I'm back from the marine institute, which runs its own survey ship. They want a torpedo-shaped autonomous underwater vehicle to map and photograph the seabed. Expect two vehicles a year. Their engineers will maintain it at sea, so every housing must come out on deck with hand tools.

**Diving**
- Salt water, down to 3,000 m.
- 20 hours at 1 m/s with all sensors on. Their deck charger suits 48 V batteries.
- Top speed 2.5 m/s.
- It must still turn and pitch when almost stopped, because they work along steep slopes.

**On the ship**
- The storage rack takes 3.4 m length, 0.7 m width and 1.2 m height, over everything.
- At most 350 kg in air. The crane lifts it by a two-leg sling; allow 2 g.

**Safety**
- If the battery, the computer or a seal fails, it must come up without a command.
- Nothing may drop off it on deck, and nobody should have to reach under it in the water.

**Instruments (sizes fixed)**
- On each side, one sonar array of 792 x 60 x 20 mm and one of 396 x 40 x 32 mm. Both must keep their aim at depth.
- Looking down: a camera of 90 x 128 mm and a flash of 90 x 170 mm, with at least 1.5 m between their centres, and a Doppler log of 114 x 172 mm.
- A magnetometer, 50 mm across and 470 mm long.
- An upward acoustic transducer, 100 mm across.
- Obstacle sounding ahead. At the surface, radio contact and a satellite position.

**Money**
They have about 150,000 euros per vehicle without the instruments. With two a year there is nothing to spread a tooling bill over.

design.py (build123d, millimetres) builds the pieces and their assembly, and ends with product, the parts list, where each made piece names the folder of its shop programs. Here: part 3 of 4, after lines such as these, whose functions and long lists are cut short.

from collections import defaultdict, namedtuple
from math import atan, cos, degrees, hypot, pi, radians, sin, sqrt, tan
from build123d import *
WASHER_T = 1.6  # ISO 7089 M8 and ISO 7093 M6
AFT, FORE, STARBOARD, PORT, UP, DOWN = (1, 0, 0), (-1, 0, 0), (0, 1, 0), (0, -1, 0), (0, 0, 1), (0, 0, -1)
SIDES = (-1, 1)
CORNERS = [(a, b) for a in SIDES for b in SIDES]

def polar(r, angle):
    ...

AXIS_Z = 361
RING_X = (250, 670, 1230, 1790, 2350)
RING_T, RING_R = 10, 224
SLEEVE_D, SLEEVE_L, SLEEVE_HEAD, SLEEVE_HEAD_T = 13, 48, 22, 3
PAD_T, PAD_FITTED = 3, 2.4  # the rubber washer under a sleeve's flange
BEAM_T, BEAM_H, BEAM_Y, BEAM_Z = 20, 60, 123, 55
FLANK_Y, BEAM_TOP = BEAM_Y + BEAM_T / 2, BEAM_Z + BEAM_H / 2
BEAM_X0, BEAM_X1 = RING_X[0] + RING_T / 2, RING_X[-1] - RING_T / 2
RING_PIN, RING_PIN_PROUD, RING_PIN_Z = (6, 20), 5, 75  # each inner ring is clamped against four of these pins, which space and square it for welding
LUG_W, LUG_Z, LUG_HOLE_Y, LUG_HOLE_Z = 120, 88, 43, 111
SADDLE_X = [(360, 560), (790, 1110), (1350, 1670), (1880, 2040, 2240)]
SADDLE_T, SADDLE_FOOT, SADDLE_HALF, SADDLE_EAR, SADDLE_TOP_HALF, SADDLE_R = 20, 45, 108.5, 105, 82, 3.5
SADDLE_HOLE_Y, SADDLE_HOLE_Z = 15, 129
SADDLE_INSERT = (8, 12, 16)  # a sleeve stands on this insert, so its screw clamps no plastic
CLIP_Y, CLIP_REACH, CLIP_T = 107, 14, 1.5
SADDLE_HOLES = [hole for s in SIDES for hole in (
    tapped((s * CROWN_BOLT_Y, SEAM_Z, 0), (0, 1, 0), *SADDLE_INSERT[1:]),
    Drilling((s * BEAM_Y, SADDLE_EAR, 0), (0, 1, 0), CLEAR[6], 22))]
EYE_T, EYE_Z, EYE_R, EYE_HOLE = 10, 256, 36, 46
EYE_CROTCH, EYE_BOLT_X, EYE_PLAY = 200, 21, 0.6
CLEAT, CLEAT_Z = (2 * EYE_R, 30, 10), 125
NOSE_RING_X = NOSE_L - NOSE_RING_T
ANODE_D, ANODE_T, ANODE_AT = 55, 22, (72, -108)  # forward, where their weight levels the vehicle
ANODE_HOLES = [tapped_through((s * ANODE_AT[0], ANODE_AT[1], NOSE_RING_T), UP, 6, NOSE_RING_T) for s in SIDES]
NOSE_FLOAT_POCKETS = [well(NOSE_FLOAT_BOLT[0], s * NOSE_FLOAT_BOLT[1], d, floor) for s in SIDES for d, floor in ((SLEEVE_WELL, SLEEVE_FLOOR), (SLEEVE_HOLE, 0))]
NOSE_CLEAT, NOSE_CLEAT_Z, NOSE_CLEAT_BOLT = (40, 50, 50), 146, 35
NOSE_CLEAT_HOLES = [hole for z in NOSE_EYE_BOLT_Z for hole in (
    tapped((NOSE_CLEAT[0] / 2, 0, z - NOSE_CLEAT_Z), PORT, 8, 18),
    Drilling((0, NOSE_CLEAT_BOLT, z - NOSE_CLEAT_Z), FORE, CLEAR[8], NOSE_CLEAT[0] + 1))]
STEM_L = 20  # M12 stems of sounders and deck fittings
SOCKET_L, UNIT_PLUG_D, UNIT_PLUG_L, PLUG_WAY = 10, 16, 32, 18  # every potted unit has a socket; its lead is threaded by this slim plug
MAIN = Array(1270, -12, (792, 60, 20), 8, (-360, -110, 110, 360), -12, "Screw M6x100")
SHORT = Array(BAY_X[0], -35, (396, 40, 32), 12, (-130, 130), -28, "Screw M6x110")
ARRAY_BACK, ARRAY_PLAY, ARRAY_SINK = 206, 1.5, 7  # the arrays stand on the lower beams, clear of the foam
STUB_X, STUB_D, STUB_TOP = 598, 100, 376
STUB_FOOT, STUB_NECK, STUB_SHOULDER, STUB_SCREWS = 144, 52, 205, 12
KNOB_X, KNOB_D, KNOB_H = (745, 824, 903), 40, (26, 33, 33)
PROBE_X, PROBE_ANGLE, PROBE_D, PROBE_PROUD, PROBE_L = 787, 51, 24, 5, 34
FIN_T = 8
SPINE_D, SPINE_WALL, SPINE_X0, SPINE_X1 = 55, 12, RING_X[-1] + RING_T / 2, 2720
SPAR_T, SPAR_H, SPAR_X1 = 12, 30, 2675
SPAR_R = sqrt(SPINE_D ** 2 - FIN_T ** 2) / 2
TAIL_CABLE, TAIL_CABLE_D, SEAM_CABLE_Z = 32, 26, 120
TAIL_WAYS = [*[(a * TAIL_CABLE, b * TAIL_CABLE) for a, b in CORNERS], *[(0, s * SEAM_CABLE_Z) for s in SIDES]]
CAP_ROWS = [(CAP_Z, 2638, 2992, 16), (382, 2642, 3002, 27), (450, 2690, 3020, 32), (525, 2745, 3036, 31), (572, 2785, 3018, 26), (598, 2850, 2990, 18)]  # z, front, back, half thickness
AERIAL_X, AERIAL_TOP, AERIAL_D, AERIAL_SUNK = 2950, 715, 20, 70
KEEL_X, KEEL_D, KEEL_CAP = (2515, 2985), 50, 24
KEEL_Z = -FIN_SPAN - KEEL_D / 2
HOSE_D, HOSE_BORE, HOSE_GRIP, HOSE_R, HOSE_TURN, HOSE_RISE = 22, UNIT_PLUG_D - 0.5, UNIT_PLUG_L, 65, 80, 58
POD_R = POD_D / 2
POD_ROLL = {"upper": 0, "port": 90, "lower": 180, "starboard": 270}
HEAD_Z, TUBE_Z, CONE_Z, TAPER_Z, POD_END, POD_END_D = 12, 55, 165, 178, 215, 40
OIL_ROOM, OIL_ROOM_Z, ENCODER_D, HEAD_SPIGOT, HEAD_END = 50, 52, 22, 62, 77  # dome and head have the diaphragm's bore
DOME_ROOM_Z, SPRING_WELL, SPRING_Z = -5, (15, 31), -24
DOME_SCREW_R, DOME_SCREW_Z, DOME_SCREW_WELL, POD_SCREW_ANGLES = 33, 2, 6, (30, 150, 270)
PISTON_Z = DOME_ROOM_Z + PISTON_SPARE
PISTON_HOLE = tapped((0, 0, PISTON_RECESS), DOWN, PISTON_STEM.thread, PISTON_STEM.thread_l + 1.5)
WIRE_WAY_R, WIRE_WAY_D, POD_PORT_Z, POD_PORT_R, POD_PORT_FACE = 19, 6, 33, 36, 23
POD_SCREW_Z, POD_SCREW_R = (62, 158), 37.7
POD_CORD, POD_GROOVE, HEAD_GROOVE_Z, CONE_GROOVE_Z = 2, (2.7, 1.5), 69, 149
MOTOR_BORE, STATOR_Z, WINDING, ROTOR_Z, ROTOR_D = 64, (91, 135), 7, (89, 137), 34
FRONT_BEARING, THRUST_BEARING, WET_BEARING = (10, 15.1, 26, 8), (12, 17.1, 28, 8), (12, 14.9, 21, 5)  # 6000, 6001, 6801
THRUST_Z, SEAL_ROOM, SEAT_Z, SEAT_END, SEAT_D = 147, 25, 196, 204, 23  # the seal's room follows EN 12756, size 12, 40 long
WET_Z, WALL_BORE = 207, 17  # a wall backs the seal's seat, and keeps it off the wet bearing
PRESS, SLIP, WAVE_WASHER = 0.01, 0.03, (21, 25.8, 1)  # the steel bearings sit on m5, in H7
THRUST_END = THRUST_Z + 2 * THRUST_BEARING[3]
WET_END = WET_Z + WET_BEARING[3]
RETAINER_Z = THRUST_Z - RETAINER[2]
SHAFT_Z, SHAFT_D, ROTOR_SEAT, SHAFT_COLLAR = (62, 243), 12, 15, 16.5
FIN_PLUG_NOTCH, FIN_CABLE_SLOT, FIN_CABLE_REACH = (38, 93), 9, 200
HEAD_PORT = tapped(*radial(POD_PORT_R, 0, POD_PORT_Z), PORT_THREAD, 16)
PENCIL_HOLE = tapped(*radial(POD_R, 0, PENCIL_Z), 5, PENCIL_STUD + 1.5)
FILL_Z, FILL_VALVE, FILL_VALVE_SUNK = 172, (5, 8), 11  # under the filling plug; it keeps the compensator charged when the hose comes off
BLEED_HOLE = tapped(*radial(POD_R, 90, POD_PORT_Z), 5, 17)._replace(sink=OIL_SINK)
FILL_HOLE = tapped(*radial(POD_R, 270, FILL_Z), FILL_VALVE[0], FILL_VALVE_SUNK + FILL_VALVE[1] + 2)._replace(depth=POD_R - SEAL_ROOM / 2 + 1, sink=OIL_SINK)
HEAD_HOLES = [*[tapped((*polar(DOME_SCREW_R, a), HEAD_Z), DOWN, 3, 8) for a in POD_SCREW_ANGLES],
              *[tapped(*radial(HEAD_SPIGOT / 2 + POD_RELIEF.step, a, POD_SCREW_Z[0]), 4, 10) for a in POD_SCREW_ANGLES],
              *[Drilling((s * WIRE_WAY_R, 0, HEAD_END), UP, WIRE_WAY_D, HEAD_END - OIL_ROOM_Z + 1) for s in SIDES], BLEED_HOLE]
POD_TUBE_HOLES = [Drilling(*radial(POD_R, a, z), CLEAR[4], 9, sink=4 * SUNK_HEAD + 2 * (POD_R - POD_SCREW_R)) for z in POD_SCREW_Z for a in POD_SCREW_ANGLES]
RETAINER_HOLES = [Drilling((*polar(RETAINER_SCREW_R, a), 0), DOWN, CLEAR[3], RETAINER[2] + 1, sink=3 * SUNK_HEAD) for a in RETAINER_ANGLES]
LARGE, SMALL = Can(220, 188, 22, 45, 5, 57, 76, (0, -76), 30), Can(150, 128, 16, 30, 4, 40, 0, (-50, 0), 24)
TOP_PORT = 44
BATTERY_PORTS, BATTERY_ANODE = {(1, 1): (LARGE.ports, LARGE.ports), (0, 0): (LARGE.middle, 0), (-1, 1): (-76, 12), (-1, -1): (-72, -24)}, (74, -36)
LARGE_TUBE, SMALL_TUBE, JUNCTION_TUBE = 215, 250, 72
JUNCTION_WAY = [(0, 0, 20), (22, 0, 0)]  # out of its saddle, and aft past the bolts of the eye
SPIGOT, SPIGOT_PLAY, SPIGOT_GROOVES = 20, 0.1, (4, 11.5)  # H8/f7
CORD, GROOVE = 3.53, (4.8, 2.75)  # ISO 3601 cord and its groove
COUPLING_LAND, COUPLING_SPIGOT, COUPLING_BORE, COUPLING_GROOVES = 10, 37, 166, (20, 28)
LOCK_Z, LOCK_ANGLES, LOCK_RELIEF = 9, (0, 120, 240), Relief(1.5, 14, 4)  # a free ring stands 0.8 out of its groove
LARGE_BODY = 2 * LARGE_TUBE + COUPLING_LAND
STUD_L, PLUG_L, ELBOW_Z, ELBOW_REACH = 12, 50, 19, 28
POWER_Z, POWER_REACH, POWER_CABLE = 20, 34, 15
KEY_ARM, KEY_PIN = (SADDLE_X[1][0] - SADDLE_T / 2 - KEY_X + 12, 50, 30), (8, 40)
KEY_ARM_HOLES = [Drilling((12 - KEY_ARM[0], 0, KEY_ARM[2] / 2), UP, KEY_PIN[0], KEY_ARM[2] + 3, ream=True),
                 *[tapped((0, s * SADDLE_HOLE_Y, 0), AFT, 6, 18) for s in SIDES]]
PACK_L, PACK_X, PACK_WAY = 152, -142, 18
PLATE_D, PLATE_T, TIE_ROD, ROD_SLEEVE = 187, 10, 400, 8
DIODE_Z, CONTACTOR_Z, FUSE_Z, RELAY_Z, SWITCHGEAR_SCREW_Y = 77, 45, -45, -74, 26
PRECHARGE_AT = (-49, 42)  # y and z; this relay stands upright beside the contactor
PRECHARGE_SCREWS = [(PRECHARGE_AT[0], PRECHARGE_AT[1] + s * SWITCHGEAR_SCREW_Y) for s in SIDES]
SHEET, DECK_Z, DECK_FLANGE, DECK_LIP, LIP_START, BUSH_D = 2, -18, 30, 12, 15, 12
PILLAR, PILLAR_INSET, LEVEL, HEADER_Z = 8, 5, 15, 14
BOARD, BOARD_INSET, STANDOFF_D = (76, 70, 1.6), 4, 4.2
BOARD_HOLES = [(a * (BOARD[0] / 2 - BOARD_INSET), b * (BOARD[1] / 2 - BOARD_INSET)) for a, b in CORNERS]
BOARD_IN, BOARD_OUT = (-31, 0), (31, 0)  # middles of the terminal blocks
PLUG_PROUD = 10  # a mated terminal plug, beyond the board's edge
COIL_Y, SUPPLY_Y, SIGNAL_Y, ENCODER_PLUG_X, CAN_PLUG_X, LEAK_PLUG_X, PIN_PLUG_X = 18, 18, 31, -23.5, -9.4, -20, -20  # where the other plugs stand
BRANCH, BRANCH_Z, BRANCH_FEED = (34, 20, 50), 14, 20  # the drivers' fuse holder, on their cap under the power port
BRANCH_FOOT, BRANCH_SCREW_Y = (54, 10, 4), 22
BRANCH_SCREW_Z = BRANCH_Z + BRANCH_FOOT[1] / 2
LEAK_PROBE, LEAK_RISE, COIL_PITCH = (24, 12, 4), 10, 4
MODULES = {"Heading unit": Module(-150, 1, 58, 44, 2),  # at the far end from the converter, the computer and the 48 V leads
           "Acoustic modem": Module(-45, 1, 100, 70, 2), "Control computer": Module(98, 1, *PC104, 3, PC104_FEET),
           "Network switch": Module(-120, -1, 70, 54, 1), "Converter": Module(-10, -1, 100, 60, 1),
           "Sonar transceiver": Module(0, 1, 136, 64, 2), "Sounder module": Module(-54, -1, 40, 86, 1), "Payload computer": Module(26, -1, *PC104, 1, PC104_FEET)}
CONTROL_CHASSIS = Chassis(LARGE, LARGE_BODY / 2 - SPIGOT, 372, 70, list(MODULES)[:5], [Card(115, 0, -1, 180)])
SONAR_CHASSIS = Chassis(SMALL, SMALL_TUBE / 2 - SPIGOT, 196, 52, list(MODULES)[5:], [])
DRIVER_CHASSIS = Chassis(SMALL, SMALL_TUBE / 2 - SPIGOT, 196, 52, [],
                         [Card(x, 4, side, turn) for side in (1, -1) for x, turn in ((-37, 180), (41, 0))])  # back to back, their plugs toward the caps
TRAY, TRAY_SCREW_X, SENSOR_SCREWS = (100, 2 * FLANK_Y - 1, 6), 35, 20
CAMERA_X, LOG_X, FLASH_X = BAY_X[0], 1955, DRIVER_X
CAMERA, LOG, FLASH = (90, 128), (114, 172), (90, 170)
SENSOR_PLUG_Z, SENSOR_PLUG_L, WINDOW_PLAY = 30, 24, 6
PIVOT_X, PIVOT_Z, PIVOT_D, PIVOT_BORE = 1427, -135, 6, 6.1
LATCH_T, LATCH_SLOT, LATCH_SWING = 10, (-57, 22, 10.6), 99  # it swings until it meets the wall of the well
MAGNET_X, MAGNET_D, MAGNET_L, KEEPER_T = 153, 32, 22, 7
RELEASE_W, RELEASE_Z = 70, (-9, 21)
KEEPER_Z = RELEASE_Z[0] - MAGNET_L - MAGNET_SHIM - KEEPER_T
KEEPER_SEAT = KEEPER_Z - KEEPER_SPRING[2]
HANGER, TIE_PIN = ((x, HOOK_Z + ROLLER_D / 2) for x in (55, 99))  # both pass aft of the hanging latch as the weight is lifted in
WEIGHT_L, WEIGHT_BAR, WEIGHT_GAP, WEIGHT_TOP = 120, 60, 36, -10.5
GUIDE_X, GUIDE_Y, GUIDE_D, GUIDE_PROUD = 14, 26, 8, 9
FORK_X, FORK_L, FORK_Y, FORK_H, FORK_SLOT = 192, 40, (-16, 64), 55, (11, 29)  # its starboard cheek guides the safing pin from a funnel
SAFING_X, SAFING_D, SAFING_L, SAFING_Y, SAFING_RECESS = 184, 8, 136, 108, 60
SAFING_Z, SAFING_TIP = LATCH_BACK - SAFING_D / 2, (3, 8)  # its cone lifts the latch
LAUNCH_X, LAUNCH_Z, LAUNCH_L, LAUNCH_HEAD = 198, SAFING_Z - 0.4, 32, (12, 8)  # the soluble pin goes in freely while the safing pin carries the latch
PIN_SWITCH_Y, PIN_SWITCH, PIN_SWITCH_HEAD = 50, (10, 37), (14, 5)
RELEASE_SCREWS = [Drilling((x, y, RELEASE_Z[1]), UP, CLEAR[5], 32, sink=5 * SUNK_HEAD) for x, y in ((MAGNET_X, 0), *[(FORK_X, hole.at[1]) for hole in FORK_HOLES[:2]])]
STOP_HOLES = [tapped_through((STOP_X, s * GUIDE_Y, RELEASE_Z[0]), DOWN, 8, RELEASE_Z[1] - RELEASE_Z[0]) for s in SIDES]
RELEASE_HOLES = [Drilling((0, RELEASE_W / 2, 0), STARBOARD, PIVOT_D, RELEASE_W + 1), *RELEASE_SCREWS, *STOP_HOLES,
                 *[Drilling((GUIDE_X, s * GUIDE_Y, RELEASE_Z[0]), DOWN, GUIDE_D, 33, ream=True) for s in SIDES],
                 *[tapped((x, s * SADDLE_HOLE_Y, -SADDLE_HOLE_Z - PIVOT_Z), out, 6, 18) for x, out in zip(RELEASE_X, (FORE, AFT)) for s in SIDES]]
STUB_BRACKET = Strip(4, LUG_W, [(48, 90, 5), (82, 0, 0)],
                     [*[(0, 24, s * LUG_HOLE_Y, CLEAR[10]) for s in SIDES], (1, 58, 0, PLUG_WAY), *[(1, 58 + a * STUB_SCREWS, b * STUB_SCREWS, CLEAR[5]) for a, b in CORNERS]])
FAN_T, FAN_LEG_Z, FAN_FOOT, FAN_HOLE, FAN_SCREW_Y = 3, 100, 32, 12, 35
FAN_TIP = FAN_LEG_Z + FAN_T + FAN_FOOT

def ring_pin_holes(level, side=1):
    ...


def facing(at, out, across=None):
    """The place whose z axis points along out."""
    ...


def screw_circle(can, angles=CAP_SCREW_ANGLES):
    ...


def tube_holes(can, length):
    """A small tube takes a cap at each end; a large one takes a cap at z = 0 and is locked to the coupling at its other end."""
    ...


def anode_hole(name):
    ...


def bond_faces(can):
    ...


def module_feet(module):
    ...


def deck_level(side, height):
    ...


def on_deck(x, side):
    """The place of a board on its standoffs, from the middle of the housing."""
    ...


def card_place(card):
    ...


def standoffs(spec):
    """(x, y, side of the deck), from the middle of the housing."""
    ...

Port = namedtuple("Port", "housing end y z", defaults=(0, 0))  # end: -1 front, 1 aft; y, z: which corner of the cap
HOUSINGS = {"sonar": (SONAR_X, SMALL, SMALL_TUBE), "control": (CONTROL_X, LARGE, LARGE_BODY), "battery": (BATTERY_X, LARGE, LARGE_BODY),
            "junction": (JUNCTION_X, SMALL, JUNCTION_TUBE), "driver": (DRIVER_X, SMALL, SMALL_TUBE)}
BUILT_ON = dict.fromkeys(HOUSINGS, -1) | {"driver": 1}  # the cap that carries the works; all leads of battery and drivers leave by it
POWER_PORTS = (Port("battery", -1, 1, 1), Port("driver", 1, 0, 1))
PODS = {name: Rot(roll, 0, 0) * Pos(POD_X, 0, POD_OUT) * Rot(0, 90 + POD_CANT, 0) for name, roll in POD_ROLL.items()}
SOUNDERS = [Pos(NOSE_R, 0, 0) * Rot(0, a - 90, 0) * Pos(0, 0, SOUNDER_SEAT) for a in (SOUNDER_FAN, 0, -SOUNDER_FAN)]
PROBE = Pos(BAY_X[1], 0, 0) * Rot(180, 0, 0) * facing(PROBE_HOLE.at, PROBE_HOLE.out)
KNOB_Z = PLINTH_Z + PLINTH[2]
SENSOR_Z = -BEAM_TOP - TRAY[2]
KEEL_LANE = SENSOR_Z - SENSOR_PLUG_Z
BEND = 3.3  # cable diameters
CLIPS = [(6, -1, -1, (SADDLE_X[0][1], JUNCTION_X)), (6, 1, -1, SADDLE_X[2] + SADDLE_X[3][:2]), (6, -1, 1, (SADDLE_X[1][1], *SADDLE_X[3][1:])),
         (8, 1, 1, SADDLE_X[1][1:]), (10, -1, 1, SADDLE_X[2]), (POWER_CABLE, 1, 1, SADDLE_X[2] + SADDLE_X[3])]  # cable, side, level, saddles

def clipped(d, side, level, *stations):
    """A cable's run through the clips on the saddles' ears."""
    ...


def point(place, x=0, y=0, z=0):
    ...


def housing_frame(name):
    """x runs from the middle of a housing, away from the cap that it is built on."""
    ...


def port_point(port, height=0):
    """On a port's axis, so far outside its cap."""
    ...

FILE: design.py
def wet_cables():
    """(diameter, way) of each cable in the flooded hull. They lie in the corners above and below the saddles' ears."""
    (sonar_f, sonar_a), (control_f, control_a), (battery_f, _), (junction_f, junction_a), (_, driver_a) = (
        [port_point(Port(name, end), ELBOW_Z).X for end in SIDES] for name in HOUSINGS)
    strobe, stop, charge = KNOB_X
    plugged = STEM_L - SOCKET_L + UNIT_PLUG_L
    stem, array_y, between = KNOB_Z - plugged, ARRAY_BACK - UNIT_PLUG_L, BEAM_H - BEAM_TOP + 3
    pin_x, magnet_x, magnet_z = PIVOT_X + SAFING_X, PIVOT_X + MAGNET_X, PIVOT_Z + RELEASE_Z[0] - MAGNET_L / 2
    knee = KEEL_X[0] - HOSE_GRIP - HOSE_R * tan(radians(HOSE_TURN / 2))
    hose = [(KEEL_X[0] - HOSE_GRIP - dx, 0, KEEL_Z + HOSE_R - dz) for dz, dx in (polar(HOSE_R + 1, a) for a in range(HOSE_TURN - 10, 0, -20))]
    return [
        *[(5, [port, (215, port.y * SMALL.ports, port.z * SMALL.ports), point(place, z=-plugged - 12), point(place, z=-plugged)])
          for port, place in zip((Port("sonar", -1), Port("sonar", -1, -1, -1), Port("sonar", -1, 1, -1)), SOUNDERS)],
        *[(6, [Port("sonar", -1, s, 1), *[(x, s * y, between + 2) for x, y in ((sonar_f, 98), (SHORT.x, 98), (SHORT.x, 142))],
               *[(SHORT.x, s * y, SHORT.lead_z) for y in (array_y - 8, array_y)]]) for s in SIDES],
        *[(6, [Port("sonar", 1, s, 1), *[(x, s * 120, between) for x in (sonar_a, MAIN.x - 100)],
               *[(x, s * 120, MAIN.lead_z) for x in (MAIN.x - 50, MAIN.x)], (MAIN.x, s * array_y, MAIN.lead_z)]) for s in SIDES],
        (6, [Port("sonar", 1, -1, -1), *clipped(6, -1, -1, sonar_a, CAMERA_X + 75), (CAMERA_X, -100, KEEL_LANE), (CAMERA_X, -CAMERA[0] / 2 - SENSOR_PLUG_L, KEEL_LANE)]),
        (8, [Port("sonar", 1, 1, -1), (sonar_a, 80, -105), (control_f, 80, -105), Port("control", -1, 1, -1)]),
        (6, [Port("control", -1, 1, 1), (control_f, 100, 90), (STUB_X, 100, 90), (STUB_X, 0, 90), (STUB_X, 0, STUB_FOOT - UNIT_PLUG_L)]),
        (5, [Port("control", -1, -1, -1), (control_f, *point(PROBE, z=-79)[1:]), point(PROBE, z=-79), point(PROBE, z=PROBE_PROUD - PROBE_L - UNIT_PLUG_L)]),
        # The doglegs of the three deck leads let the plinth lift far enough to be unplugged
        (5, [Port("control", -1, -1, 1), (control_f, -92, 125), (strobe, -92, 125), (strobe, 0, 125), (strobe, 0, stem)]),
        (6, [Port("battery", -1, -1, 1), (battery_f, -110, 95), (1190, -110, 95), *clipped(6, -1, 1, 1140, stop + 120), (stop, -92, 126), (stop, 0, 126), (stop, 0, stem)]),
        (8, [Port("battery", -1), (battery_f, 110, 110), (1190, 110, 110), *clipped(8, 1, 1, 1140, charge + 120), (charge, 104, 122), (charge, 0, 122), (charge, 0, stem)]),
        # The hotel lead is plugged to the control housing on the bench, and parted at the battery
        (10, [Port("battery", -1, -1, -1), (battery_f, 35, -5), (RING_X[2], 35, -115), (control_a, -45, -115), Port("control", 1, -1, -1)]),
        (10, [Port("control", 1, -1, 1), *clipped(10, -1, 1, control_a, junction_f), Port("junction", -1, -1, 1)]),
        (6, [Port("control", 1, 1, -1), *clipped(6, 1, -1, control_a, magnet_x), (magnet_x, 42, magnet_z), (magnet_x, MAGNET_D / 2, magnet_z)]),
        (6, [Port("junction", -1, 1, 1), *[(junction_f, 100, z) for z in (SMALL.ports, -60)], *clipped(6, 1, -1, 1765, pin_x + 25),
             *[(pin_x, PIN_SWITCH_Y, z) for z in (-114, PIVOT_Z + RELEASE_Z[0] + PIN_SWITCH_HEAD[1])]]),
        (POWER_CABLE, [POWER_PORTS[0], *clipped(POWER_CABLE, 1, 1, *[port_point(port, POWER_Z).X for port in POWER_PORTS]), POWER_PORTS[1]]),
        (6, [Port("junction", -1, -1, -1), *clipped(6, -1, -1, junction_f, LOG_X - 58), (LOG_X, -106, KEEL_LANE), (LOG_X, -LOG[0] / 2 - SENSOR_PLUG_L, KEEL_LANE)]),
        (6, [Port("junction", -1, 1, -1), *clipped(6, 1, -1, junction_f, FLASH_X - 75), (FLASH_X, 100, KEEL_LANE), (FLASH_X, FLASH[0] / 2 + SENSOR_PLUG_L, KEEL_LANE)]),
        (6, [Port("junction", 1, -1, -1), *[(x, -120, between + 2) for x in (junction_a, driver_a)], (driver_a, -60, 0), Port("driver", 1)]),
        (6, [Port("junction", 1, -1, 1), (junction_a, CLIP_REACH - CLIP_Y, SMALL.ports), *clipped(6, -1, 1, junction_a, 2285), (2320, 0, SEAM_CABLE_Z), (2458, 0, SEAM_CABLE_Z),
             (2732, 0, 462.5), (AERIAL_X, 0, 462.5), (AERIAL_X, 0, CAP_ROWS[-1][0] - AERIAL_SUNK - UNIT_PLUG_L)]),
        (6, [Port("junction", 1, 1, 1), *[(x, 120, between) for x in (junction_a, 2200)], (2295, 96, between), (2295, 96, -SEAM_CABLE_Z), (2320, 0, -SEAM_CABLE_Z),
             (knee + (KEEL_Z + SEAM_CABLE_Z) / tan(radians(HOSE_TURN)), 0, -SEAM_CABLE_Z), *hose, (KEEL_X[0] - HOSE_GRIP, 0, KEEL_Z)]),
        # The bight in each thruster's lead gives its plugs their travel
        *[(7, [Port("driver", 1, *(round(v) for v in point(Rot(roll, 0, 0), 0, 1, 1)[1:])),
               *[point(Rot(roll, 0, 0), *p) for p in ((2365, SMALL.ports, SMALL.ports), (2420, 22, 48), (2520, 22, 54), (2560, 56, 26), (2600, 22, 54), (2700, 26, 46))],
               point(PODS[name], FIN_CABLE_REACH, 0, POD_PORT_Z), point(PODS[name], POD_PORT_R + PLUG_L, 0, POD_PORT_Z)]) for name, roll in POD_ROLL.items()],
    ]


def header(name, end, y=0):
    module = MODULES[name]
    return module.x + end * module.length / 2, y, deck_level(module.side, HEADER_Z)


def leak_probe(name, end, height=LEAK_PROBE[2]):
    """Low on the inside of a cap, in the housing's frame."""
    _, can, length = HOUSINGS[name]
    return end * (length / 2 - SPIGOT - height), 0, LEAK_RISE - can.bore / 2


def slack(name, a, b):
    """Two loose turns behind a port of the closing cap. They let it stand 120 mm off (a large one 180) while the loom is plugged in at the tube's mouth."""
    _, can, length = HOUSINGS[name]
    inner, outer = can.ports - can.coil, can.ports + can.coil
    turn = [(can.ports, can.ports), (can.ports, outer), (inner, outer), (inner, can.ports)]
    return [Port(name, 1, a, b), *[(length / 2 - SPIGOT - 10 - k * COIL_PITCH / 4, a * y, b * z) for k, (y, z) in enumerate(2 * turn)]]


ABOVE, BELOW = deck_level(1, HEADER_Z), deck_level(-1, HEADER_Z)
LUG, SIGNAL_RISE = BOARD[2] + 2.5, 20  # heights over a board
LOOM_PLUG, LOOM_PLUG_AT = (28, 14, 10), (136, 58)  # in-line plugs at the mouth end of the control deck


def sonar_looms():
    return [
        *[(3, "blue", [Port("sonar", -1, s, 1), (-97, s * 30, 30), (-80, s * 15, ABOVE), header("Sonar transceiver", -1, s * 15)]) for s in SIDES],
        *[(3, "blue", [*slack("sonar", s, 1), (80, s * 15, ABOVE), header("Sonar transceiver", 1, s * 15)]) for s in SIDES],
        (3, "blue", [Port("sonar", -1), header("Sonar transceiver", -1)]),
        *[(3, "blue", [Port("sonar", -1, s, -1), header("Sounder module", -1, s * 30)]) for s in SIDES],
        *[(3, "red", [*slack("sonar", s, -1), header("Payload computer", 1, s * 6)]) for s in SIDES],  # camera and link, each with its 24 V
        (3, "red", [header("Sounder module", 1), header("Payload computer", -1)]),
        (3, "red", [header("Payload computer", 1), (99, 0, BELOW), (99, 0, ABOVE), header("Sonar transceiver", 1)]),
        (2, "blue", [leak_probe("sonar", -1), (80, 0, -50), (82, 14, BELOW), header("Payload computer", 1, 14)]),  # into the link's plug
        (2, "blue", [leak_probe("sonar", 1), (98, 30, -30), Port("sonar", 1, 1, -1)])]


def control_looms():
    board = card_place(CONTROL_CHASSIS.boards[0])
    (plug_x, plug_y), plug_z = LOOM_PLUG_AT, deck_level(1, LOOM_PLUG[2] / 2)
    plug_front, plug_back = (plug_x + s * LOOM_PLUG[0] / 2 for s in SIDES)

    def terminal(y):
        return [point(board, x, y, LUG) for x in (-BOARD[0] / 2 - 2 * PLUG_PROUD, BOARD_IN[0])]

    def signal(x, y):
        return [point(board, x, y, z) for z in (SIGNAL_RISE + 8, LUG)]

    def round_the_edge(s, x):
        return [(x, s * 80, BELOW - 2), (x, s * 80, plug_z + 2), (95, s * plug_y, plug_z), (plug_front, s * plug_y, plug_z)]

    return [
        # 48 V, and the coils of magnet and contactor
        *[(3, "red", [*slack("control", a, -1), *terminal(y)]) for a, y in ((-1, 0), (1, COIL_Y), (-1, -COIL_Y))],
        (3, "red", [point(board, *BOARD_OUT, LUG), header("Converter", 1)]),
        # From the converter: water probe, sonar link, network switch, modem, trunk, computer
        *[(3, "red", [header("Converter", -1, s * 18), (-70, s * 18, BELOW), (-84, s * 45, -45), Port("control", -1, s, -1)]) for s in SIDES],
        (3, "red", [header("Converter", -1), header("Network switch", 1)]),
        (3, "red", [header("Converter", 1, -18), (52, -18, BELOW), (52, -80, BELOW - 2), (52, -80, ABOVE), (18, -14, ABOVE), header("Acoustic modem", 1, -14)]),
        (3, "red", [header("Converter", 1, -12), (60, -12, BELOW), *round_the_edge(-1, 60)]),
        (3, "red", [header("Converter", 1, 14), (55, 14, BELOW), (55, 52, BELOW), (184, 52, BELOW), (184, 22, ABOVE), header("Control computer", 1, 22)]),
        (3, "red", [*slack("control", -1, 1), (163, -plug_y, plug_z), (plug_back, -plug_y, plug_z)]),
        # Network: deck socket, sonar link, water probe, computer
        (3, "blue", [*slack("control", -1, -1), (183, 15, 45), (163, 45, 45), (163, plug_y, plug_z), (plug_back, plug_y, plug_z)]),
        (3, "blue", [header("Network switch", 1, 12), (-74, 12, BELOW), (-74, 56, BELOW - 8), (66, 56, BELOW - 8), *round_the_edge(1, 66)]),
        *[(3, "blue", [Port("control", -1, s, -1), (-188, s * 45, -45), (-168, s * 10, BELOW), header("Network switch", -1, s * 10)]) for s in SIDES],
        (3, "blue", [header("Network switch", 1, -12), (-74, -12, BELOW), (-74, -56, BELOW - 6), (182, -56, BELOW - 6), (182, 8, ABOVE), header("Control computer", 1, 8)]),
        # Serial lines and CAN
        (3, "blue", [Port("control", -1, 1, 1), (-125, 45, 45), (-108, 12, ABOVE), header("Acoustic modem", -1, 12)]),
        (3, "blue", [Port("control", -1, -1, 1), (15, -45, 45), (36, -22, ABOVE), header("Control computer", -1, -22)]),
        (3, "blue", [*slack("control", -1, 1), (165, -8, ABOVE), header("Control computer", 1, -8)]),
        (3, "blue", [header("Control computer", -1), header("Acoustic modem", 1)]),
        (3, "blue", [header("Control computer", -1, 22), (36, 22, ABOVE), (20, 48, ABOVE), (-110, 48, ABOVE), (-110, 0, ABOVE), header("Heading unit", 1)]),
        (2, "blue", [header("Control computer", 1, 28), (177, 28, ABOVE), (177, 28, -54), *signal(0, SIGNAL_Y)]),
        # Leak line, stop contact and pin switch
        (2, "blue", [leak_probe("control", -1), (-193, 45, -45), Port("control", -1, 1, -1)]),
        (2, "blue", [Port("control", -1, 1, -1), (-185, 45, -45), (-160, -SIGNAL_Y, -54), *signal(0, -SIGNAL_Y)]),
        (2, "blue", [leak_probe("control", 1), (193, -45, -45), Port("control", 1, -1, -1)]),
        (2, "blue", [Port("control", 1, -1, 1), *[(193, -45, s * 45) for s in (1, -1)], Port("control", 1, -1, -1)]),
        (2, "blue", [*slack("control", -1, -1), (178, 5, -45), *signal(LEAK_PLUG_X, -SIGNAL_Y)]),
        (2, "blue", [*slack("control", -1, 1), (180, -22, -54), *signal(PIN_PLUG_X, SIGNAL_Y)])]


def battery_looms():
    stud = STUD_L - LARGE.flange - LARGE_BODY / 2
    deck, stop, hotel = (Port("battery", -1, *corner) for corner in ((0, 0), (-1, 1), (-1, -1)))

    def behind(port, x):
        return [port, (x, *BATTERY_PORTS[port[2:]])]

    def onto_precharge(z):
        return [(x, PRECHARGE_AT[0], z) for x in (-186, -174)]

    return [
        # Packs, fuses, contactor and drive supply
        *[(4, colour, [(PACK_X + PACK_L + s * (PACK_L - 9), s * y, z), (x, s * y, z), (x, s * y, FUSE_Z + 12)])
          for s in SIDES for colour, x, y, z in (("red", -162, 2.3, -6), ("black", -164, 6.3, -1.8))],
        (5.5, "red", [(-162, -14, FUSE_Z + 12), (-162, -14, CONTACTOR_Z - 20)]),
        (5.5, "red", [(stud, 45, 48), (-172, 45, 48), (-172, 20, 48)]),
        (5.5, "black", [(stud, 45, 42), (-165, 45, 42), (-165, 14, FUSE_Z + 12)]),
        # From the precharge relay: a pair across the contactor's contacts, and one to its coil
        *[(3, colour, [(-170, y, z) for y in (PRECHARGE_AT[0] + 9, -20)]) for colour, z in (("red", 57), ("blue", 32))],
        # Hotel supply
        (3, "red", [(-162, 0, FUSE_Z - 12), (-162, 0, RELAY_Z + 10)]),
        (3, "red", [*behind(hotel, -165), (-165, -45, RELAY_Z), (-165, -20, RELAY_Z)]),
        # The stop switch's three contacts: main relay, precharge relay with its contactor, and the safety board's input
        (3, "blue", [*behind(stop, -170), (-170, -40, RELAY_Z + 5), (-170, -20, RELAY_Z + 5)]),
        (3, "blue", [*behind(stop, -186), *onto_precharge(52)]),
        (3, "blue", [*behind(hotel, -186), (-186, -36, -24), *onto_precharge(32)]),
        (2, "blue", [*behind(stop, -193), *behind(hotel, -193)[::-1]]),
        # Deck socket: charge through diode and fuse, data on to the control housing
        (3, "red", [*behind(deck, -165), (-165, 64, 56), (-165, 38, DIODE_Z), (-165, 20, DIODE_Z)]),
        (3, "red", [(-165, -20, DIODE_Z), (-165, -36, DIODE_Z), (-165, -36, FUSE_Z + 7), (-165, -20, FUSE_Z + 7)]),
        (3, "blue", [*behind(deck, -190), (-190, 50, -25), *behind(hotel, -190)[::-1]]),
        # Leak line; the aft lead has a loose turn, and unplugs at its probe
        (2, "blue", [leak_probe("battery", -1), *behind(hotel, -193)[::-1]]),
        (2, "blue", [leak_probe("battery", 1), *slack("battery", 1, -1)[3:], (183, 0, 4), (-180, 0, 4), *behind(hotel, -180)[::-1]])]


def junction_looms():
    return [*[(3, "red", [Port("junction", -1, a, b), (-6, a * 30, b * 30), (-6, a * 30, b * 8)]) for a, b in CORNERS],
            *[(3, "red", [*slack("junction", a, b), (-1, a * 12, b * 8)]) for a, b in ((-1, 1), (-1, -1), (1, 1))]]


def driver_looms():
    room, knee, signals = DRIVER_CHASSIS.room, BOARD[0] / 2 + 2 * PLUG_PROUD, Port("driver", 1)
    looms = [(5.5, colour, [(x, s * 3, TOP_PORT) for x in (STUD_L - SMALL.flange - SMALL_TUBE / 2, BRANCH_FEED - room)]) for s, colour in zip(SIDES, ("red", "black"))]
    for card in DRIVER_CHASSIS.boards:
        board, side, near = card_place(card), card.side, card.x < 0
        across = side if near else -side
        port, mouth = Port("driver", 1, -across, side), (-95, across * 30, side * 30)

        def terminal(y):
            over = [] if near else [point(board, x, y, LUG + 21) for x in (0, knee)]
            return [*over, point(board, knee, y, LUG), point(board, BOARD_OUT[0], y, LUG)]

        def signal(x, y):
            return [point(board, x, y, z) for z in (SIGNAL_RISE, LUG)]

        lane = deck_level(side, PILLAR + SIGNAL_RISE)
        down = [(-95, -across * y, z) for y, z in ((57, 8), (55, -22), (40, -44))] if side < 0 else []
        if side < 0:
            fused, motor = [*[(-90, -across * y, BRANCH_SCREW_Z) for y in (BRANCH[0] / 2, 55)], *down[1:]], [] if near else [(-74, across * 30, lane)]
        elif near:
            fused, motor = [(*terminal(SUPPLY_Y)[0][:2], BRANCH_Z)], [(*mouth[:2], terminal(0)[0][2])]
        else:
            fused, motor = [(BRANCH[2] - room, BRANCH[0] / 2 - 2, BRANCH_Z + BRANCH[1] / 2)], []
        looms += [(3, "red", [*fused, *terminal(SUPPLY_Y)]),
                  (3, "yellow", [port, mouth, *motor, *terminal(0)]),
                  (2, "blue", [port, mouth, (-78, across * 24, lane), *signal(ENCODER_PLUG_X, SIGNAL_Y)]),
                  (2, "blue", [signals, (-93, 0, 0), *(down or [(-88, -4, lane - 1)]), *signal(CAN_PLUG_X, SIGNAL_Y)])]
        if side < 0:  # the far probe's lead lies in a long bight, and unplugs at the probe
            way = [leak_probe("driver", -1), (-80, 0, -54)] if near else [leak_probe("driver", 1), (-50, 8, -57), (-50, 24, -52)]
            looms.append((2, "blue", [*way, *signal(LEAK_PLUG_X, -SIGNAL_Y)]))
    return looms


def dry_looms():
    return [(name, *loom) for name, looms in zip(HOUSINGS, (sonar_looms, control_looms, battery_looms, junction_looms, driver_looms)) for loom in looms()]


def port_fittings():
    """What stands in each port that isn't blanked: (piece, the way its elbow points, where its cable leaves)."""
    fittings = {port: ("Vacuum port", None, None) for port in (Port("sonar", 1), Port("control", -1), Port("battery", 1), Port("driver", -1, 1, -1))}
    fittings |= {Port("battery", 1, 1, 1): ("Relief valve", None, None), Port("junction", 1): ("Oil compensator", None, None)}
    for _, way in wet_cables():
        for end, beside in ((way[0], way[1]), (way[-1], way[-2])):
            if isinstance(end, Port):
                piece, height, reach = ("Power connector", POWER_Z, POWER_REACH) if end in POWER_PORTS else ("Elbow connector", ELBOW_Z, ELBOW_REACH)
                toward = (Vector(beside) - port_point(end, height)).normalized()
                fittings[end] = (piece, toward, port_point(end, height) + toward * reach) if abs(toward.X) < 0.01 else ("Straight connector", None, port_point(end, PLUG_L))
    return fittings


def lifted(p):
    return [round(v, 2) for v in Vector(p) + Vector(0, 0, AXIS_Z)]


def cable(d, finish, corners):
    """Straight runs through these corners, with round bends."""
    corners = [Vector(p) for p in corners]
    ways = [(b - a).normalized() for a, b in zip(corners, corners[1:])]
    stations = [(corners[0], ways[0])]
    for corner, before, after in zip(corners[1:], ways, ways[1:]):
        half = radians(before.get_angle(after)) / 2
        reach = max(BEND * d * tan(half), d)
        middle = corner + (after - before).normalized() * reach * tan(half / 2)
        stations += [(corner - before * reach, before), (middle, (before + after).normalized()), (corner + after * reach, after)]
    stations.append((corners[-1], ways[-1]))
    return {"d": d, "finish": finish, "through": [["hull", lifted(p), [round(v, 4) for v in way]] for p, way in stations]}


def all_cables():
    fittings = port_fittings()
    stud = POD_PORT_R - STUD_L
    motor = [(stud, 0, POD_PORT_Z - 2), (-WIRE_WAY_R, 0, POD_PORT_Z - 2), (-WIRE_WAY_R, 0, STATOR_Z[0] - WINDING)]
    encoder = [(stud, 0, POD_PORT_Z + 2), (0, 0, POD_PORT_Z + 2), (0, 0, OIL_ROOM_Z - 3)]
    return [*[cable(d, "black rubber", [fittings[p][2] if isinstance(p, Port) else p for p in way]) for d, way in wet_cables()],
            *[cable(d, f"{colour} plastic", [port_point(p, -STUD_L) if isinstance(p, Port) else point(housing_frame(name), *p) for p in way])
              for name, d, colour, way in dry_looms()],
            *[cable(d, finish, [point(pod, *p) for p in way]) for pod in PODS.values() for d, finish, way in ((4, "yellow plastic", motor), (2, "blue plastic", encoder))]]


# ---------------------------------------------------------------- places, joins and order of assembly
PLACES, BODIES, JOINS = defaultdict(list), defaultdict(list, hull=[]), []
ATHWART = Plane.YZ.location  # a ring's x, y, z on the hull's y, z, x
ALONG = Rot(0, 90, 0)  # a turned piece's z on the hull's x
FLIP = Rot(180, 0, 0)


class Bench:
    """Steps of assembly in one frame. Each puts copies at their places, and gives their names."""

    def __init__(self, frame=Location(), body="hull"):
        self.frame, self.body, self.steps = frame, body, []

    def place(self, name, place, body=None):
        PLACES[name].append(self.frame * place)
        copy = f"{name}-{len(PLACES[name])}"
        BODIES[body or self.body].append(copy)
        return copy

    def step(self, names, way, travel, **more):
        way = Vector(point(self.frame, *way)) - self.frame.position
        self.steps.append({"put": names, "from": [round(v, 5) for v in way.normalized()], "travel": travel, **more})

    def put(self, name, places=Location(), way=UP, travel=60, join=None, body=None, **more):
        names = [self.place(name, place, body) for place in (places if isinstance(places, list) else [places])]
        self.step(names, way, travel, **more)
        JOINS.extend([copy, *join] for copy in names if join)
        return names if isinstance(places, list) else names[0]

    def drive(self, name, places, travel=40, **more):
        """Screws, nuts and plugs come in along their own axes."""
        by_way = defaultdict(list)
        for place in places:
            by_way[tuple(round(v, 5) + 0 for v in place.z_axis.direction)].append(place)
        return [copy for way, alike in by_way.items() for copy in self.put(name, alike, way, travel, **more)]

    def fit(self, name, other, way, travel, path=None):
        self.steps.append({"group": name, "steps": other.steps})
        if path:
            self.steps.append({"put": [f"@{name}"], "path": [*path, [travel * v for v in way]]})
        else:
            self.step([f"@{name}"], way, travel)


def seats(holes, place=Location(), lift=0):
    return [place * facing(hole.at, hole.out) * Pos(0, 0, lift) for hole in holes]


def at_z(z):
    return Pos(0, 0, z)


def at_x(x):
    return Pos(x, 0, 0)


def plug_in(bench, faces):
    """Screws a lead's plug onto the socket under each of these places."""
    return bench.drive("Unit plug", [face * FLIP for face in faces], SOCKET_L + 2)


def build_frame(hull):
    """Rings, beams, spine and spars are TIG-welded on a jig, the inner rings against their pins and the end rings against the beams; the anodes go on after anodising."""
    rings = [hull.put("Middle ring", at_x(RING_X[2] - RING_T / 2) * ATHWART)]
    places = {(level, s): Pos(BEAM_X0, s * BEAM_Y, level * BEAM_Z) for level, s in CORNERS}
    beams = [hull.put("Upper beam" if level > 0 else "Lower beam", place, AFT, 2200) for (level, _), place in places.items()]
    rings += [hull.put("Frame ring", at_x(RING_X[1] - RING_T / 2) * ATHWART, FORE, 450), hull.put("Frame ring", at_x(RING_X[3] - RING_T / 2) * ATHWART, AFT, 600),
              hull.put("Nose ring", at_x(NOSE_RING_X) * ATHWART, FORE), hull.put("Tail ring", at_x(BEAM_X1) * ATHWART, AFT)]
    for beam, (corner, place) in zip(beams, places.items()):
        hull.drive("Ring pin", seats(ring_pin_holes(*corner), place, RING_PIN_PROUD - RING_PIN[1]), join=(beam, "press"))
    JOINS.extend([ring, beam, "weld"] for ring in rings for beam in beams)
    spine = hull.put("Tail spine", at_x(SPINE_X0) * ALONG, AFT, join=(rings[-1], "weld"))
    spar = Pos(SPINE_X0, -(FIN_T + SPAR_T) / 2, SPAR_R + SPAR_H / 2) * Rot(90, 0, 0)
    for roll in POD_ROLL.values():
        JOINS.append([hull.put("Fin spar", Rot(roll, 0, 0) * spar, AFT, 400, (spine, "weld")), rings[-1], "weld"])
    for name, lift in (("Anode", 0), ("Screw M6x35", ANODE_T)):
        hull.drive(name, seats(ANODE_HOLES, at_x(NOSE_RING_X) * ATHWART, lift))


def saddle_place(x, level):
    return at_x(x) * Rot(90 - 90 * level, 0, 0) * ATHWART


def screw_saddles(hull, level):
    """The ears' screws are drawn to 3 N m, which is 11 MPa under their washers."""
    tops, ears = SADDLE_HOLES[::2], SADDLE_HOLES[1::2]
    for name, holes, lift, stations in (("Wide washer M6", ears, 0, SADDLE_X), ("Screw M6x30", ears, WASHER_T, SADDLE_X),
                                        ("Saddle insert", tops, -SADDLE_INSERT[2], [(bay[0], bay[-1]) for bay in SADDLE_X])):
        hull.drive(name, [seat for bay in stations for x in bay for seat in seats(holes, saddle_place(x, level), lift)])


def build_release():
    bench = Bench(Pos(PIVOT_X, 0, PIVOT_Z))
    body = bench.put("Release body")
    bench.put("Guide pin", [Pos(GUIDE_X, s * GUIDE_Y, RELEASE_Z[0]) for s in SIDES], DOWN, join=(body, "press"))
    bench.drive("Screw M8x20", seats(STOP_HOLES))
    magnet = bench.put("Release magnet", Pos(MAGNET_X, 0, RELEASE_Z[0]), DOWN)
    bench.put("Latch fork", Pos(FORK_X, 0, RELEASE_Z[0]), DOWN)
    bench.drive("Sunk screw M5x40", seats(RELEASE_SCREWS), 50)
    bench.drive("Pin switch", [Pos(SAFING_X, PIN_SWITCH_Y, RELEASE_Z[0])], 50)
    bench.put("Magnet shim", Pos(MAGNET_X, 0, KEEPER_Z + KEEPER_T), DOWN, join=(magnet, "glue"))
    for x, way in zip(SADDLE_X[2], (FORE, AFT)):
        bench.put("Large saddle", bench.frame.inverse() * saddle_place(x, -1), way)
    bench.drive("Screw M6x35", seats(RELEASE_HOLES[-4:], lift=SADDLE_T))
    return bench


def build_weight():
    bench = Bench(Pos(PIVOT_X, 0, PIVOT_Z), "weight")
    first = bench.put("Weight half", Pos(0, -(WEIGHT_BAR + WEIGHT_GAP) / 2, 0))
    pins = bench.put("Weight pin", [facing((x, -50, z), STARBOARD) for x, z in (HANGER, TIE_PIN)], STARBOARD, join=(first, "press"))
    bench.put("Weight roller", facing((HANGER[0], (1 - WEIGHT_GAP) / 2, HANGER[1]), STARBOARD), STARBOARD, 80)
    second = bench.put("Weight half", Pos(0, (WEIGHT_BAR + WEIGHT_GAP) / 2, 0), STARBOARD)
    JOINS.extend([pin, second, "press"] for pin in pins)
    return bench


def hang_weight(hull):
    """Latch and weight come up through the keel, and the safing pin locks them from the starboard side."""
    hull.frame = Pos(PIVOT_X, 0, PIVOT_Z)
    latch = Bench(hull.frame, "latch")
    latch.put("Latch", Pos(0, LATCH_T / 2, 0) * Rot(90, 0, 0))
    latch.put("Keeper spring", Pos(MAGNET_X, 0, KEEPER_SEAT))
    latch.put("Keeper", Pos(MAGNET_X, 0, KEEPER_Z))
    latch.drive("Keeper screw", [facing((MAGNET_X, 0, KEEPER_Z), DOWN)])
    hung = build_weight()
    hung.fit("latch", latch, DOWN, 100)
    hull.fit("drop weight", hung, DOWN, 120)
    hull.drive("Pivot pin", [facing((0, -RELEASE_W / 2, 0), STARBOARD)], 85)
    hull.drive("Lock nut M5", [facing((0, -RELEASE_W / 2, 0), PORT)], 15)
    hull.put("Safing pin", facing((SAFING_X, SAFING_Y, SAFING_Z), STARBOARD, AFT), STARBOARD, SAFING_L + 20, body="safing pin")
    hull.put("Launch pin", facing((LAUNCH_X, FORK_Y[0], LAUNCH_Z), PORT), PORT, LAUNCH_L + 5, body="launch pin")
    hull.frame = Location()


def build_cap(name, end):
    x, can, length = HOUSINGS[name]
    size = "Large" if can is LARGE else "Small"
    bench, place, fittings = Bench(), facing((x + end * length / 2, 0, 0), (end, 0, 0), UP), port_fittings()
    power = [port for port in POWER_PORTS if port[:2] == (name, end)]
    kind = f"{name.title() if power else size} cap"
    cap = bench.put(kind, place)
    if name != "junction":  # a probe at each end, so one is low whichever way the vehicle pitches
        bench.drive("Leak probe", [facing(point(at_x(x), *leak_probe(name, end, 0)), (-end, 0, 0), STARBOARD)], join=(cap, "glue"))
    if name in ("sonar", "control", "driver") and end != BUILT_ON[name]:
        bench.drive("Locating pin", [facing((x + end * (length / 2 - SPIGOT), s * can.studs, 0), (-end, 0, 0)) for s in SIDES])
    for z in SPIGOT_GROOVES:
        bench.put(f"{size} O-ring", place * at_z(-z - GROOVE[0] / 2), (-end, 0, 0))
    bench.drive("Cap anode", seats([anode_hole(kind)], place))
    corners = BATTERY_PORTS if kind == "Battery cap" else [(0, 0), *CORNERS]
    for port in dict.fromkeys(power + [Port(name, end, *corner) for corner in corners]):
        piece, toward, _ = fittings.get(port, ("Blanking plug", None, None))
        bench.drive(piece, [facing(port_point(port), (end, 0, 0), toward)])
    bench.frame = housing_frame(name)
    return bench


def fit_chassis(bench, name, spec, board=None):
    deck = Bench(bench.frame)
    sheet = deck.put(name, at_z(DECK_Z))
    for face in SIDES:
        deck.put("Standoff", [Pos(0, y, 0) * on_deck(x, side) * at_z(-PILLAR - SHEET) for x, y, side in standoffs(spec) if side == face], (0, 0, -face), join=(sheet, "press"))  # self-clinching
    if spec is CONTROL_CHASSIS:
        deck.put("Loom plug", [Pos(LOOM_PLUG_AT[0], s * LOOM_PLUG_AT[1], deck_level(1, 0)) for s in SIDES], join=(sheet, "glue"))
    else:
        deck.drive("Cable bush", [facing((SHEET - spec.room, 0, 0), AFT)], join=(sheet, "press"))
    for module in spec.modules:
        x, side = MODULES[module][:2]
        deck.put(module, on_deck(x, side), (0, 0, side))
        deck.drive("Screw M3x8", [on_deck(x, side) * Pos(*foot, BOARD[2]) for foot in module_feet(MODULES[module])])
    for card in spec.boards:
        deck.put(board, card_place(card), (0, 0, card.side))
        deck.drive("Screw M3x8", [card_place(card) * Pos(*hole, BOARD[2]) for hole in BOARD_HOLES])
    bench.fit(name.lower(), deck, AFT, 60)
    bench.drive("Screw M6x12", [facing((SHEET - spec.room, s * spec.can.studs, 0), AFT) for s in SIDES], 14)

def build_housing(name):
    """Everything is built and wired on one cap; the tube slides over it, and the other cap is plugged in and shuts it."""
    _, can, length = HOUSINGS[name]
    bench, room = build_cap(name, BUILT_ON[name]), length / 2 - SPIGOT

    def on_rods(x, way):
        return [facing((x, s * can.studs, 0), way) for s in SIDES]

    if name == "sonar":
        fit_chassis(bench, "Sonar chassis", SONAR_CHASSIS)
    elif name == "control":
        fit_chassis(bench, "Control chassis", CONTROL_CHASSIS, "Safety board")
    elif name == "driver":
        fit_chassis(bench, "Driver chassis", DRIVER_CHASSIS, "Driver board")
        bench.put("Branch fuses", Pos(-room, 0, BRANCH_Z) * ATHWART, AFT)
        bench.drive("Screw M4x12", [facing((BRANCH_FOOT[2] - room, s * BRANCH_SCREW_Y, BRANCH_SCREW_Z), AFT) for s in SIDES])
    elif name == "junction":
        bench.put("Terminal block", at_x(-room) * ATHWART, AFT)
        bench.drive("Screw M6x35", on_rods(24 - room, AFT))
    else:
        face = PACK_X - PLATE_T
        bench.drive("Tie rod", on_rods(TIE_ROD - room - 11, AFT))
        for piece, x in (("Lock nut M6", face - WASHER_T), ("Wide washer M6", face)):
            bench.put(piece, on_rods(x, FORE), AFT, TIE_ROD)
        plate = Bench(bench.frame)
        plate.put("Battery plate", at_x(face) * ATHWART)
        for piece, z in (("Charge diode", DIODE_Z), ("Contactor", CONTACTOR_Z), ("Fuse block", FUSE_Z), ("Main relay", RELAY_Z)):
            plate.put(piece, facing((face, 0, z), FORE, STARBOARD), FORE)
            plate.drive("Screw M4x12", [facing((face - 4, s * SWITCHGEAR_SCREW_Y, z), FORE) for s in SIDES])
        plate.put("Precharge relay", facing((face, *PRECHARGE_AT), FORE, UP), FORE)
        plate.drive("Screw M4x12", [facing((face - 4, *at), FORE) for at in PRECHARGE_SCREWS])
        bench.fit("switchgear", plate, AFT, TIE_ROD)
        bench.drive("Rod sleeve", on_rods(PACK_X, AFT), TIE_ROD)
        bench.put("Battery block", at_x(PACK_X) * ATHWART, AFT, TIE_ROD)
    if can is LARGE:
        bench.put("Large tube", at_x(-length / 2) * ALONG, AFT, length)
        ring = Bench(bench.frame * ALONG)
        ring.put("Coupling")
        for s in SIDES:
            for z in COUPLING_GROOVES:
                ring.put("Large O-ring", at_z(s * (COUPLING_LAND / 2 + z + GROOVE[0] / 2)), (0, 0, s))
        bench.fit(f"{name} coupling", ring, AFT, length)
        if name == "battery":  # the second block's leads lie ready through the middle, and are plugged at its outer end
            bench.put("Battery block", at_x(PACK_X + 2 * PACK_L) * Rot(0, 0, 180) * ATHWART, AFT, TIE_ROD)
            bench.put("Battery plate", at_x(PACK_X + 2 * PACK_L) * ATHWART, AFT)
            for piece, lift in (("Wide washer M6", 0), ("Lock nut M6", WASHER_T)):
                bench.drive(piece, on_rods(PACK_X + 2 * PACK_L + PLATE_T + lift, AFT))
        bench.put("Large tube", at_x(length / 2) * ALONG * FLIP, AFT, length)
        for place in (at_x(-length / 2) * ALONG, at_x(length / 2) * ALONG * FLIP):
            bench.drive("Set screw M6x20", seats(tube_holes(LARGE, LARGE_TUBE)[-len(LOCK_ANGLES):], place))
    else:
        bench.put("Junction tube" if name == "junction" else "Small tube", at_x(-length / 2) * ALONG, AFT, length)
    bench.fit(f"{name} closing cap", build_cap(name, -BUILT_ON[name]), AFT, 60)
    # A cap's anode reaches the tube by the serrated washers, their screws and the tube's bare threads, and the coupling by the set screws' points.
    # These screws are set with zinc paste, and each tube is checked for under 1 ohm to its anode.
    ends = [at_x(end * length / 2) * Rot(0, end * 90, 0) for end in SIDES]
    bench.drive(f"Serrated washer M{can.screw}", [end * Pos(p.x, p.y, p.floor) for end in ends for p in bond_faces(can)])
    bench.drive("Screw M5x35" if can is LARGE else "Screw M4x25", [end * Pos(*at, can.flange) for end in ends for at in screw_circle(can)])
    return bench


def fit_housings(hull):
    """The lower saddles go under the beams, the housings come in from above, and the upper saddles clamp them."""
    kinds = {x: "Large saddle" if bay in (1, 2) else "Small saddle" for bay, stations in enumerate(SADDLE_X) for x in stations}
    hull.fit("release", build_release(), DOWN, 200)
    for x, kind in kinds.items():
        if x not in SADDLE_X[2]:
            hull.put(kind, saddle_place(x, -1), DOWN, 200)
    screw_saddles(hull, -1)
    key = Bench(Pos(SADDLE_X[1][0] - SADDLE_T / 2, 0, -SADDLE_HOLE_Z))
    arm = key.put("Key arm")
    key.put("Key pin", seats(KEY_ARM_HOLES[:1], lift=KEY_PIN[1] - KEY_ARM[2])[0] * FLIP, DOWN, join=(arm, "press"))
    hull.fit("key", key, DOWN, 120)
    hull.drive("Screw M6x35", seats(KEY_ARM_HOLES[1:], key.frame, SADDLE_T))
    for name in HOUSINGS:
        hull.fit(f"{name} housing", build_housing(name), UP, 360, JUNCTION_WAY if name == "junction" else None)
    for x, kind in kinds.items():
        hull.put(kind, saddle_place(x, 1), UP, 200)
    screw_saddles(hull, 1)


def fit_instruments(hull):
    for name, x, plug in (("Camera", CAMERA_X, PORT), ("Doppler log", LOG_X, PORT), ("Flash", FLASH_X, STARBOARD)):
        tray = Bench(Pos(x, 0, SENSOR_Z))
        tray.put("Sensor tray")
        tray.put(name, facing((0, 0, 0), DOWN, plug), DOWN)
        tray.drive("Screw M5x16", [Pos(a * SENSOR_SCREWS, b * SENSOR_SCREWS, TRAY[2]) for a, b in CORNERS])
        hull.fit(name.lower(), tray, DOWN, 200)
        hull.drive("Screw M6x16", [facing((x + a * TRAY_SCREW_X, b * BEAM_Y, SENSOR_Z), DOWN) for a, b in CORNERS])
    face = RING_X[1] - RING_T / 2
    stub = Bench()
    stub.put("Stub bracket", facing((face, 0, LUG_HOLE_Z - STUB_BRACKET.holes[0][1]), FORE, UP))
    stub.put("Acoustic transducer", Pos(STUB_X, 0, STUB_FOOT))
    stub.drive("Screw M5x12", [facing((STUB_X + a * STUB_SCREWS, b * STUB_SCREWS, STUB_FOOT - STUB_BRACKET.t), DOWN) for a, b in CORNERS])
    hull.fit("stub", stub, UP, 200)
    hull.drive("Screw M10x30", [facing((face + RING_T, s * LUG_HOLE_Y, LUG_HOLE_Z), AFT) for s in SIDES], 31)
    hull.drive("Nut M10", [facing((face - STUB_BRACKET.t, s * LUG_HOLE_Y, LUG_HOLE_Z), FORE) for s in SIDES], 20)
    plug_in(hull, [Pos(STUB_X, 0, STUB_FOOT)])


def fit_eyes(hull):
    upright, grip = Rot(90, 0, 0), EYE_T / 2 + CLEAT[2]
    for x in RING_X[2:4]:
        hull.put("Lifting eye", Pos(x, EYE_T / 2, 0) * upright, UP, 160)
        hull.put("Eye cleat", [Pos(x, y, 0) * upright for y in (grip, -EYE_T / 2)], AFT, 80)
        for name, s in (("Screw M10x45", -1), ("Lock nut M10", 1)):
            hull.drive(name, [facing((x + a * EYE_BOLT_X, s * grip, CLEAT_Z), (0, s, 0), UP) for a in SIDES], 50)


def fit_cable_ways(hull):
    hull.drive("Ring grommet", [facing((BEAM_X1, *at), FORE) for at in TAIL_WAYS], 12, join=("Tail ring-1", "press"))
    for d, side, level, stations in CLIPS:
        places = [facing((x, side * CLIP_Y, level * SADDLE_EAR), (0, 0, level), (0, -side, 0)) for x in stations]
        hull.drive(f"Cable clip {d}", places)
        hull.drive("Screw M4x12", [place * at_z(CLIP_T) for place in places])


def fit_bow(hull):
    fan = Bench()
    fan.put("Sounder bracket", facing((NOSE_RING_X, 0, -FAN_TIP), FORE, UP))
    fan.drive("Obstacle sounder", SOUNDERS)
    fan.drive("Thin nut M12", [place * at_z(-FAN_T) * FLIP for place in SOUNDERS])
    plug_in(fan, [place * at_z(SOCKET_L - STEM_L) for place in SOUNDERS])
    hull.fit("sounders", fan, FORE, 260)
    hull.drive("Screw M6x16", [facing((NOSE_RING_X - FAN_T, a * FAN_SCREW_Y, b * (FAN_TIP - FAN_HOLE)), FORE) for a, b in CORNERS])
    cleat = Pos(NOSE_RING_X - NOSE_CLEAT[0], EYE_T / 2, NOSE_CLEAT_Z)
    hull.put("Nose cleat", cleat, UP, 100)
    hull.drive("Screw M8x55", seats(NOSE_CLEAT_HOLES[1::2], cleat), 70)
    hull.put("Nose eye", Pos(0, EYE_T / 2, 0) * Rot(90, 0, 0), UP, 100)
    hull.drive("Screw M8x25", seats(NOSE_CLEAT_HOLES[::2], cleat, EYE_T))
    for s in SIDES:
        place = facing((NOSE_RING_X, 0, 0), FORE, (0, s, 0))
        hull.put("Nose float", place, FORE, 260)
        bolt_foam(hull, [place * Pos(p.x, p.y, SLEEVE_L) for p in NOSE_FLOAT_POCKETS[::2]], "Bolt sleeve", "Screw M8x70")


def build_pod(name):
    def bearing(bench, kind, z, way, travel):
        rings = [bench.place(f"{kind} inner ring", at_z(z), turning), bench.place(f"{kind} outer ring", at_z(z), "hull")]
        bench.step(rings, way, travel)
        return rings

    turning = f"{name} rotor"
    pod, spindle, motor, front = Bench(PODS[name]), Bench(PODS[name], turning), Bench(PODS[name]), Bench(PODS[name])
    shaft = spindle.put("Shaft")
    thrust = [bearing(spindle, "Thrust bearing", z, UP, 110) for z in (THRUST_Z, THRUST_Z + THRUST_BEARING[3])]
    spindle.put("Shaft circlip", at_z(THRUST_END), UP, 100)
    spindle.put("Seal head", at_z(THRUST_END + 1), UP, 100, (shaft, "press"))  # its rubber bellows grips, and its spring holds it against the circlip
    cone = pod.put("Pod cone")
    pod.put("Seal cup", at_z(SEAT_Z), DOWN, 80, (cone, "press"))
    pod.put("Seal seat", at_z(SEAT_Z), DOWN, 80)
    pod.fit(f"{name} spindle", spindle, DOWN, 110)
    pod.put("Bearing retainer", at_z(RETAINER_Z), DOWN, 100)
    pod.drive("Sunk screw M3x10", seats(RETAINER_HOLES, at_z(RETAINER_Z)))
    bearing(pod, "Wet bearing", WET_Z, UP, 50)  # the shaft slides in it, so it takes no thrust
    pod.put("Bore circlip", at_z(WET_END), UP, 50)
    pod.put("Rotor", at_z(ROTOR_Z[0]), DOWN, 100, (shaft, "glue"), turning)
    free = bearing(pod, "Front bearing", HEAD_END - FRONT_BEARING[3], DOWN, 30)
    pod.put("Encoder magnet", at_z(SHAFT_Z[0]), DOWN, 20, (shaft, "glue"), turning)
    pod.put("Cone O-ring", at_z(CONE_GROOVE_Z + POD_GROOVE[0] / 2), DOWN, 100)
    tube = motor.put("Pod tube")
    motor.put("Stator", travel=100, join=(tube, "glue"))
    pod.fit(f"{name} motor", motor, DOWN, 120)
    pod.drive("Sunk screw M4x14", seats(POD_TUBE_HOLES[3:], lift=POD_SCREW_R - POD_R))
    head = front.put("Pod head")
    front.put("Encoder", at_z(OIL_ROOM_Z), DOWN, join=(head, "glue"))
    front.put("Wave washer", at_z(HEAD_END - FRONT_BEARING[3] - WAVE_WASHER[2]))
    front.put("Head O-ring", at_z(HEAD_GROOVE_Z + POD_GROOVE[0] / 2))
    front.drive("Straight connector", [facing(HEAD_PORT.at, HEAD_PORT.out, STARBOARD)])
    front.drive("Pod anode", seats([PENCIL_HOLE]))
    pod.fit(f"{name} head", front, DOWN, 40)
    pod.drive("Sunk screw M4x14", seats(POD_TUBE_HOLES[:3], lift=POD_SCREW_R - POD_R))
    pod.put("Diaphragm", way=DOWN)
    dome = Bench(PODS[name])
    dome.put("Pod dome")
    dome.put("Compensator spring", at_z(SPRING_Z))
    dome.put("Piston", at_z(PISTON_Z))
    dome.drive("Piston stem", seats([PISTON_HOLE], at_z(PISTON_Z)), 50)
    pod.fit(f"{name} dome", dome, DOWN, 60)
    pod.drive("Screw M3x16", seats(HEAD_HOLES[:3], lift=HEAD_Z - DOME_SCREW_Z))
    pod.drive("Filling valve", seats([FILL_HOLE], lift=-FILL_VALVE_SUNK), join=(cone, "glue"))  # thread sealant
    pod.drive("Oil plug", seats([BLEED_HOLE, FILL_HOLE], lift=POD_SCREW_R - POD_R))
    JOINS.extend([inner, shaft, "press"] for inner, _ in (*thrust, free))
    return pod, shaft


def bolt_foam(hull, places, sleeve_name, screw_name):
    """The screws are drawn to 12 N m, metal on metal and with thread locker; the block feels only its rubber washers."""
    hull.drive("Foam pad", [place * at_z(-PAD_T) for place in places], 200)
    hull.drive(sleeve_name, places, 200)
    for name, lift in (("Washer M8", 0), (screw_name, WASHER_T)):
        hull.drive(name, [place * at_z(SLEEVE_HEAD_T + lift) for place in places], 220)
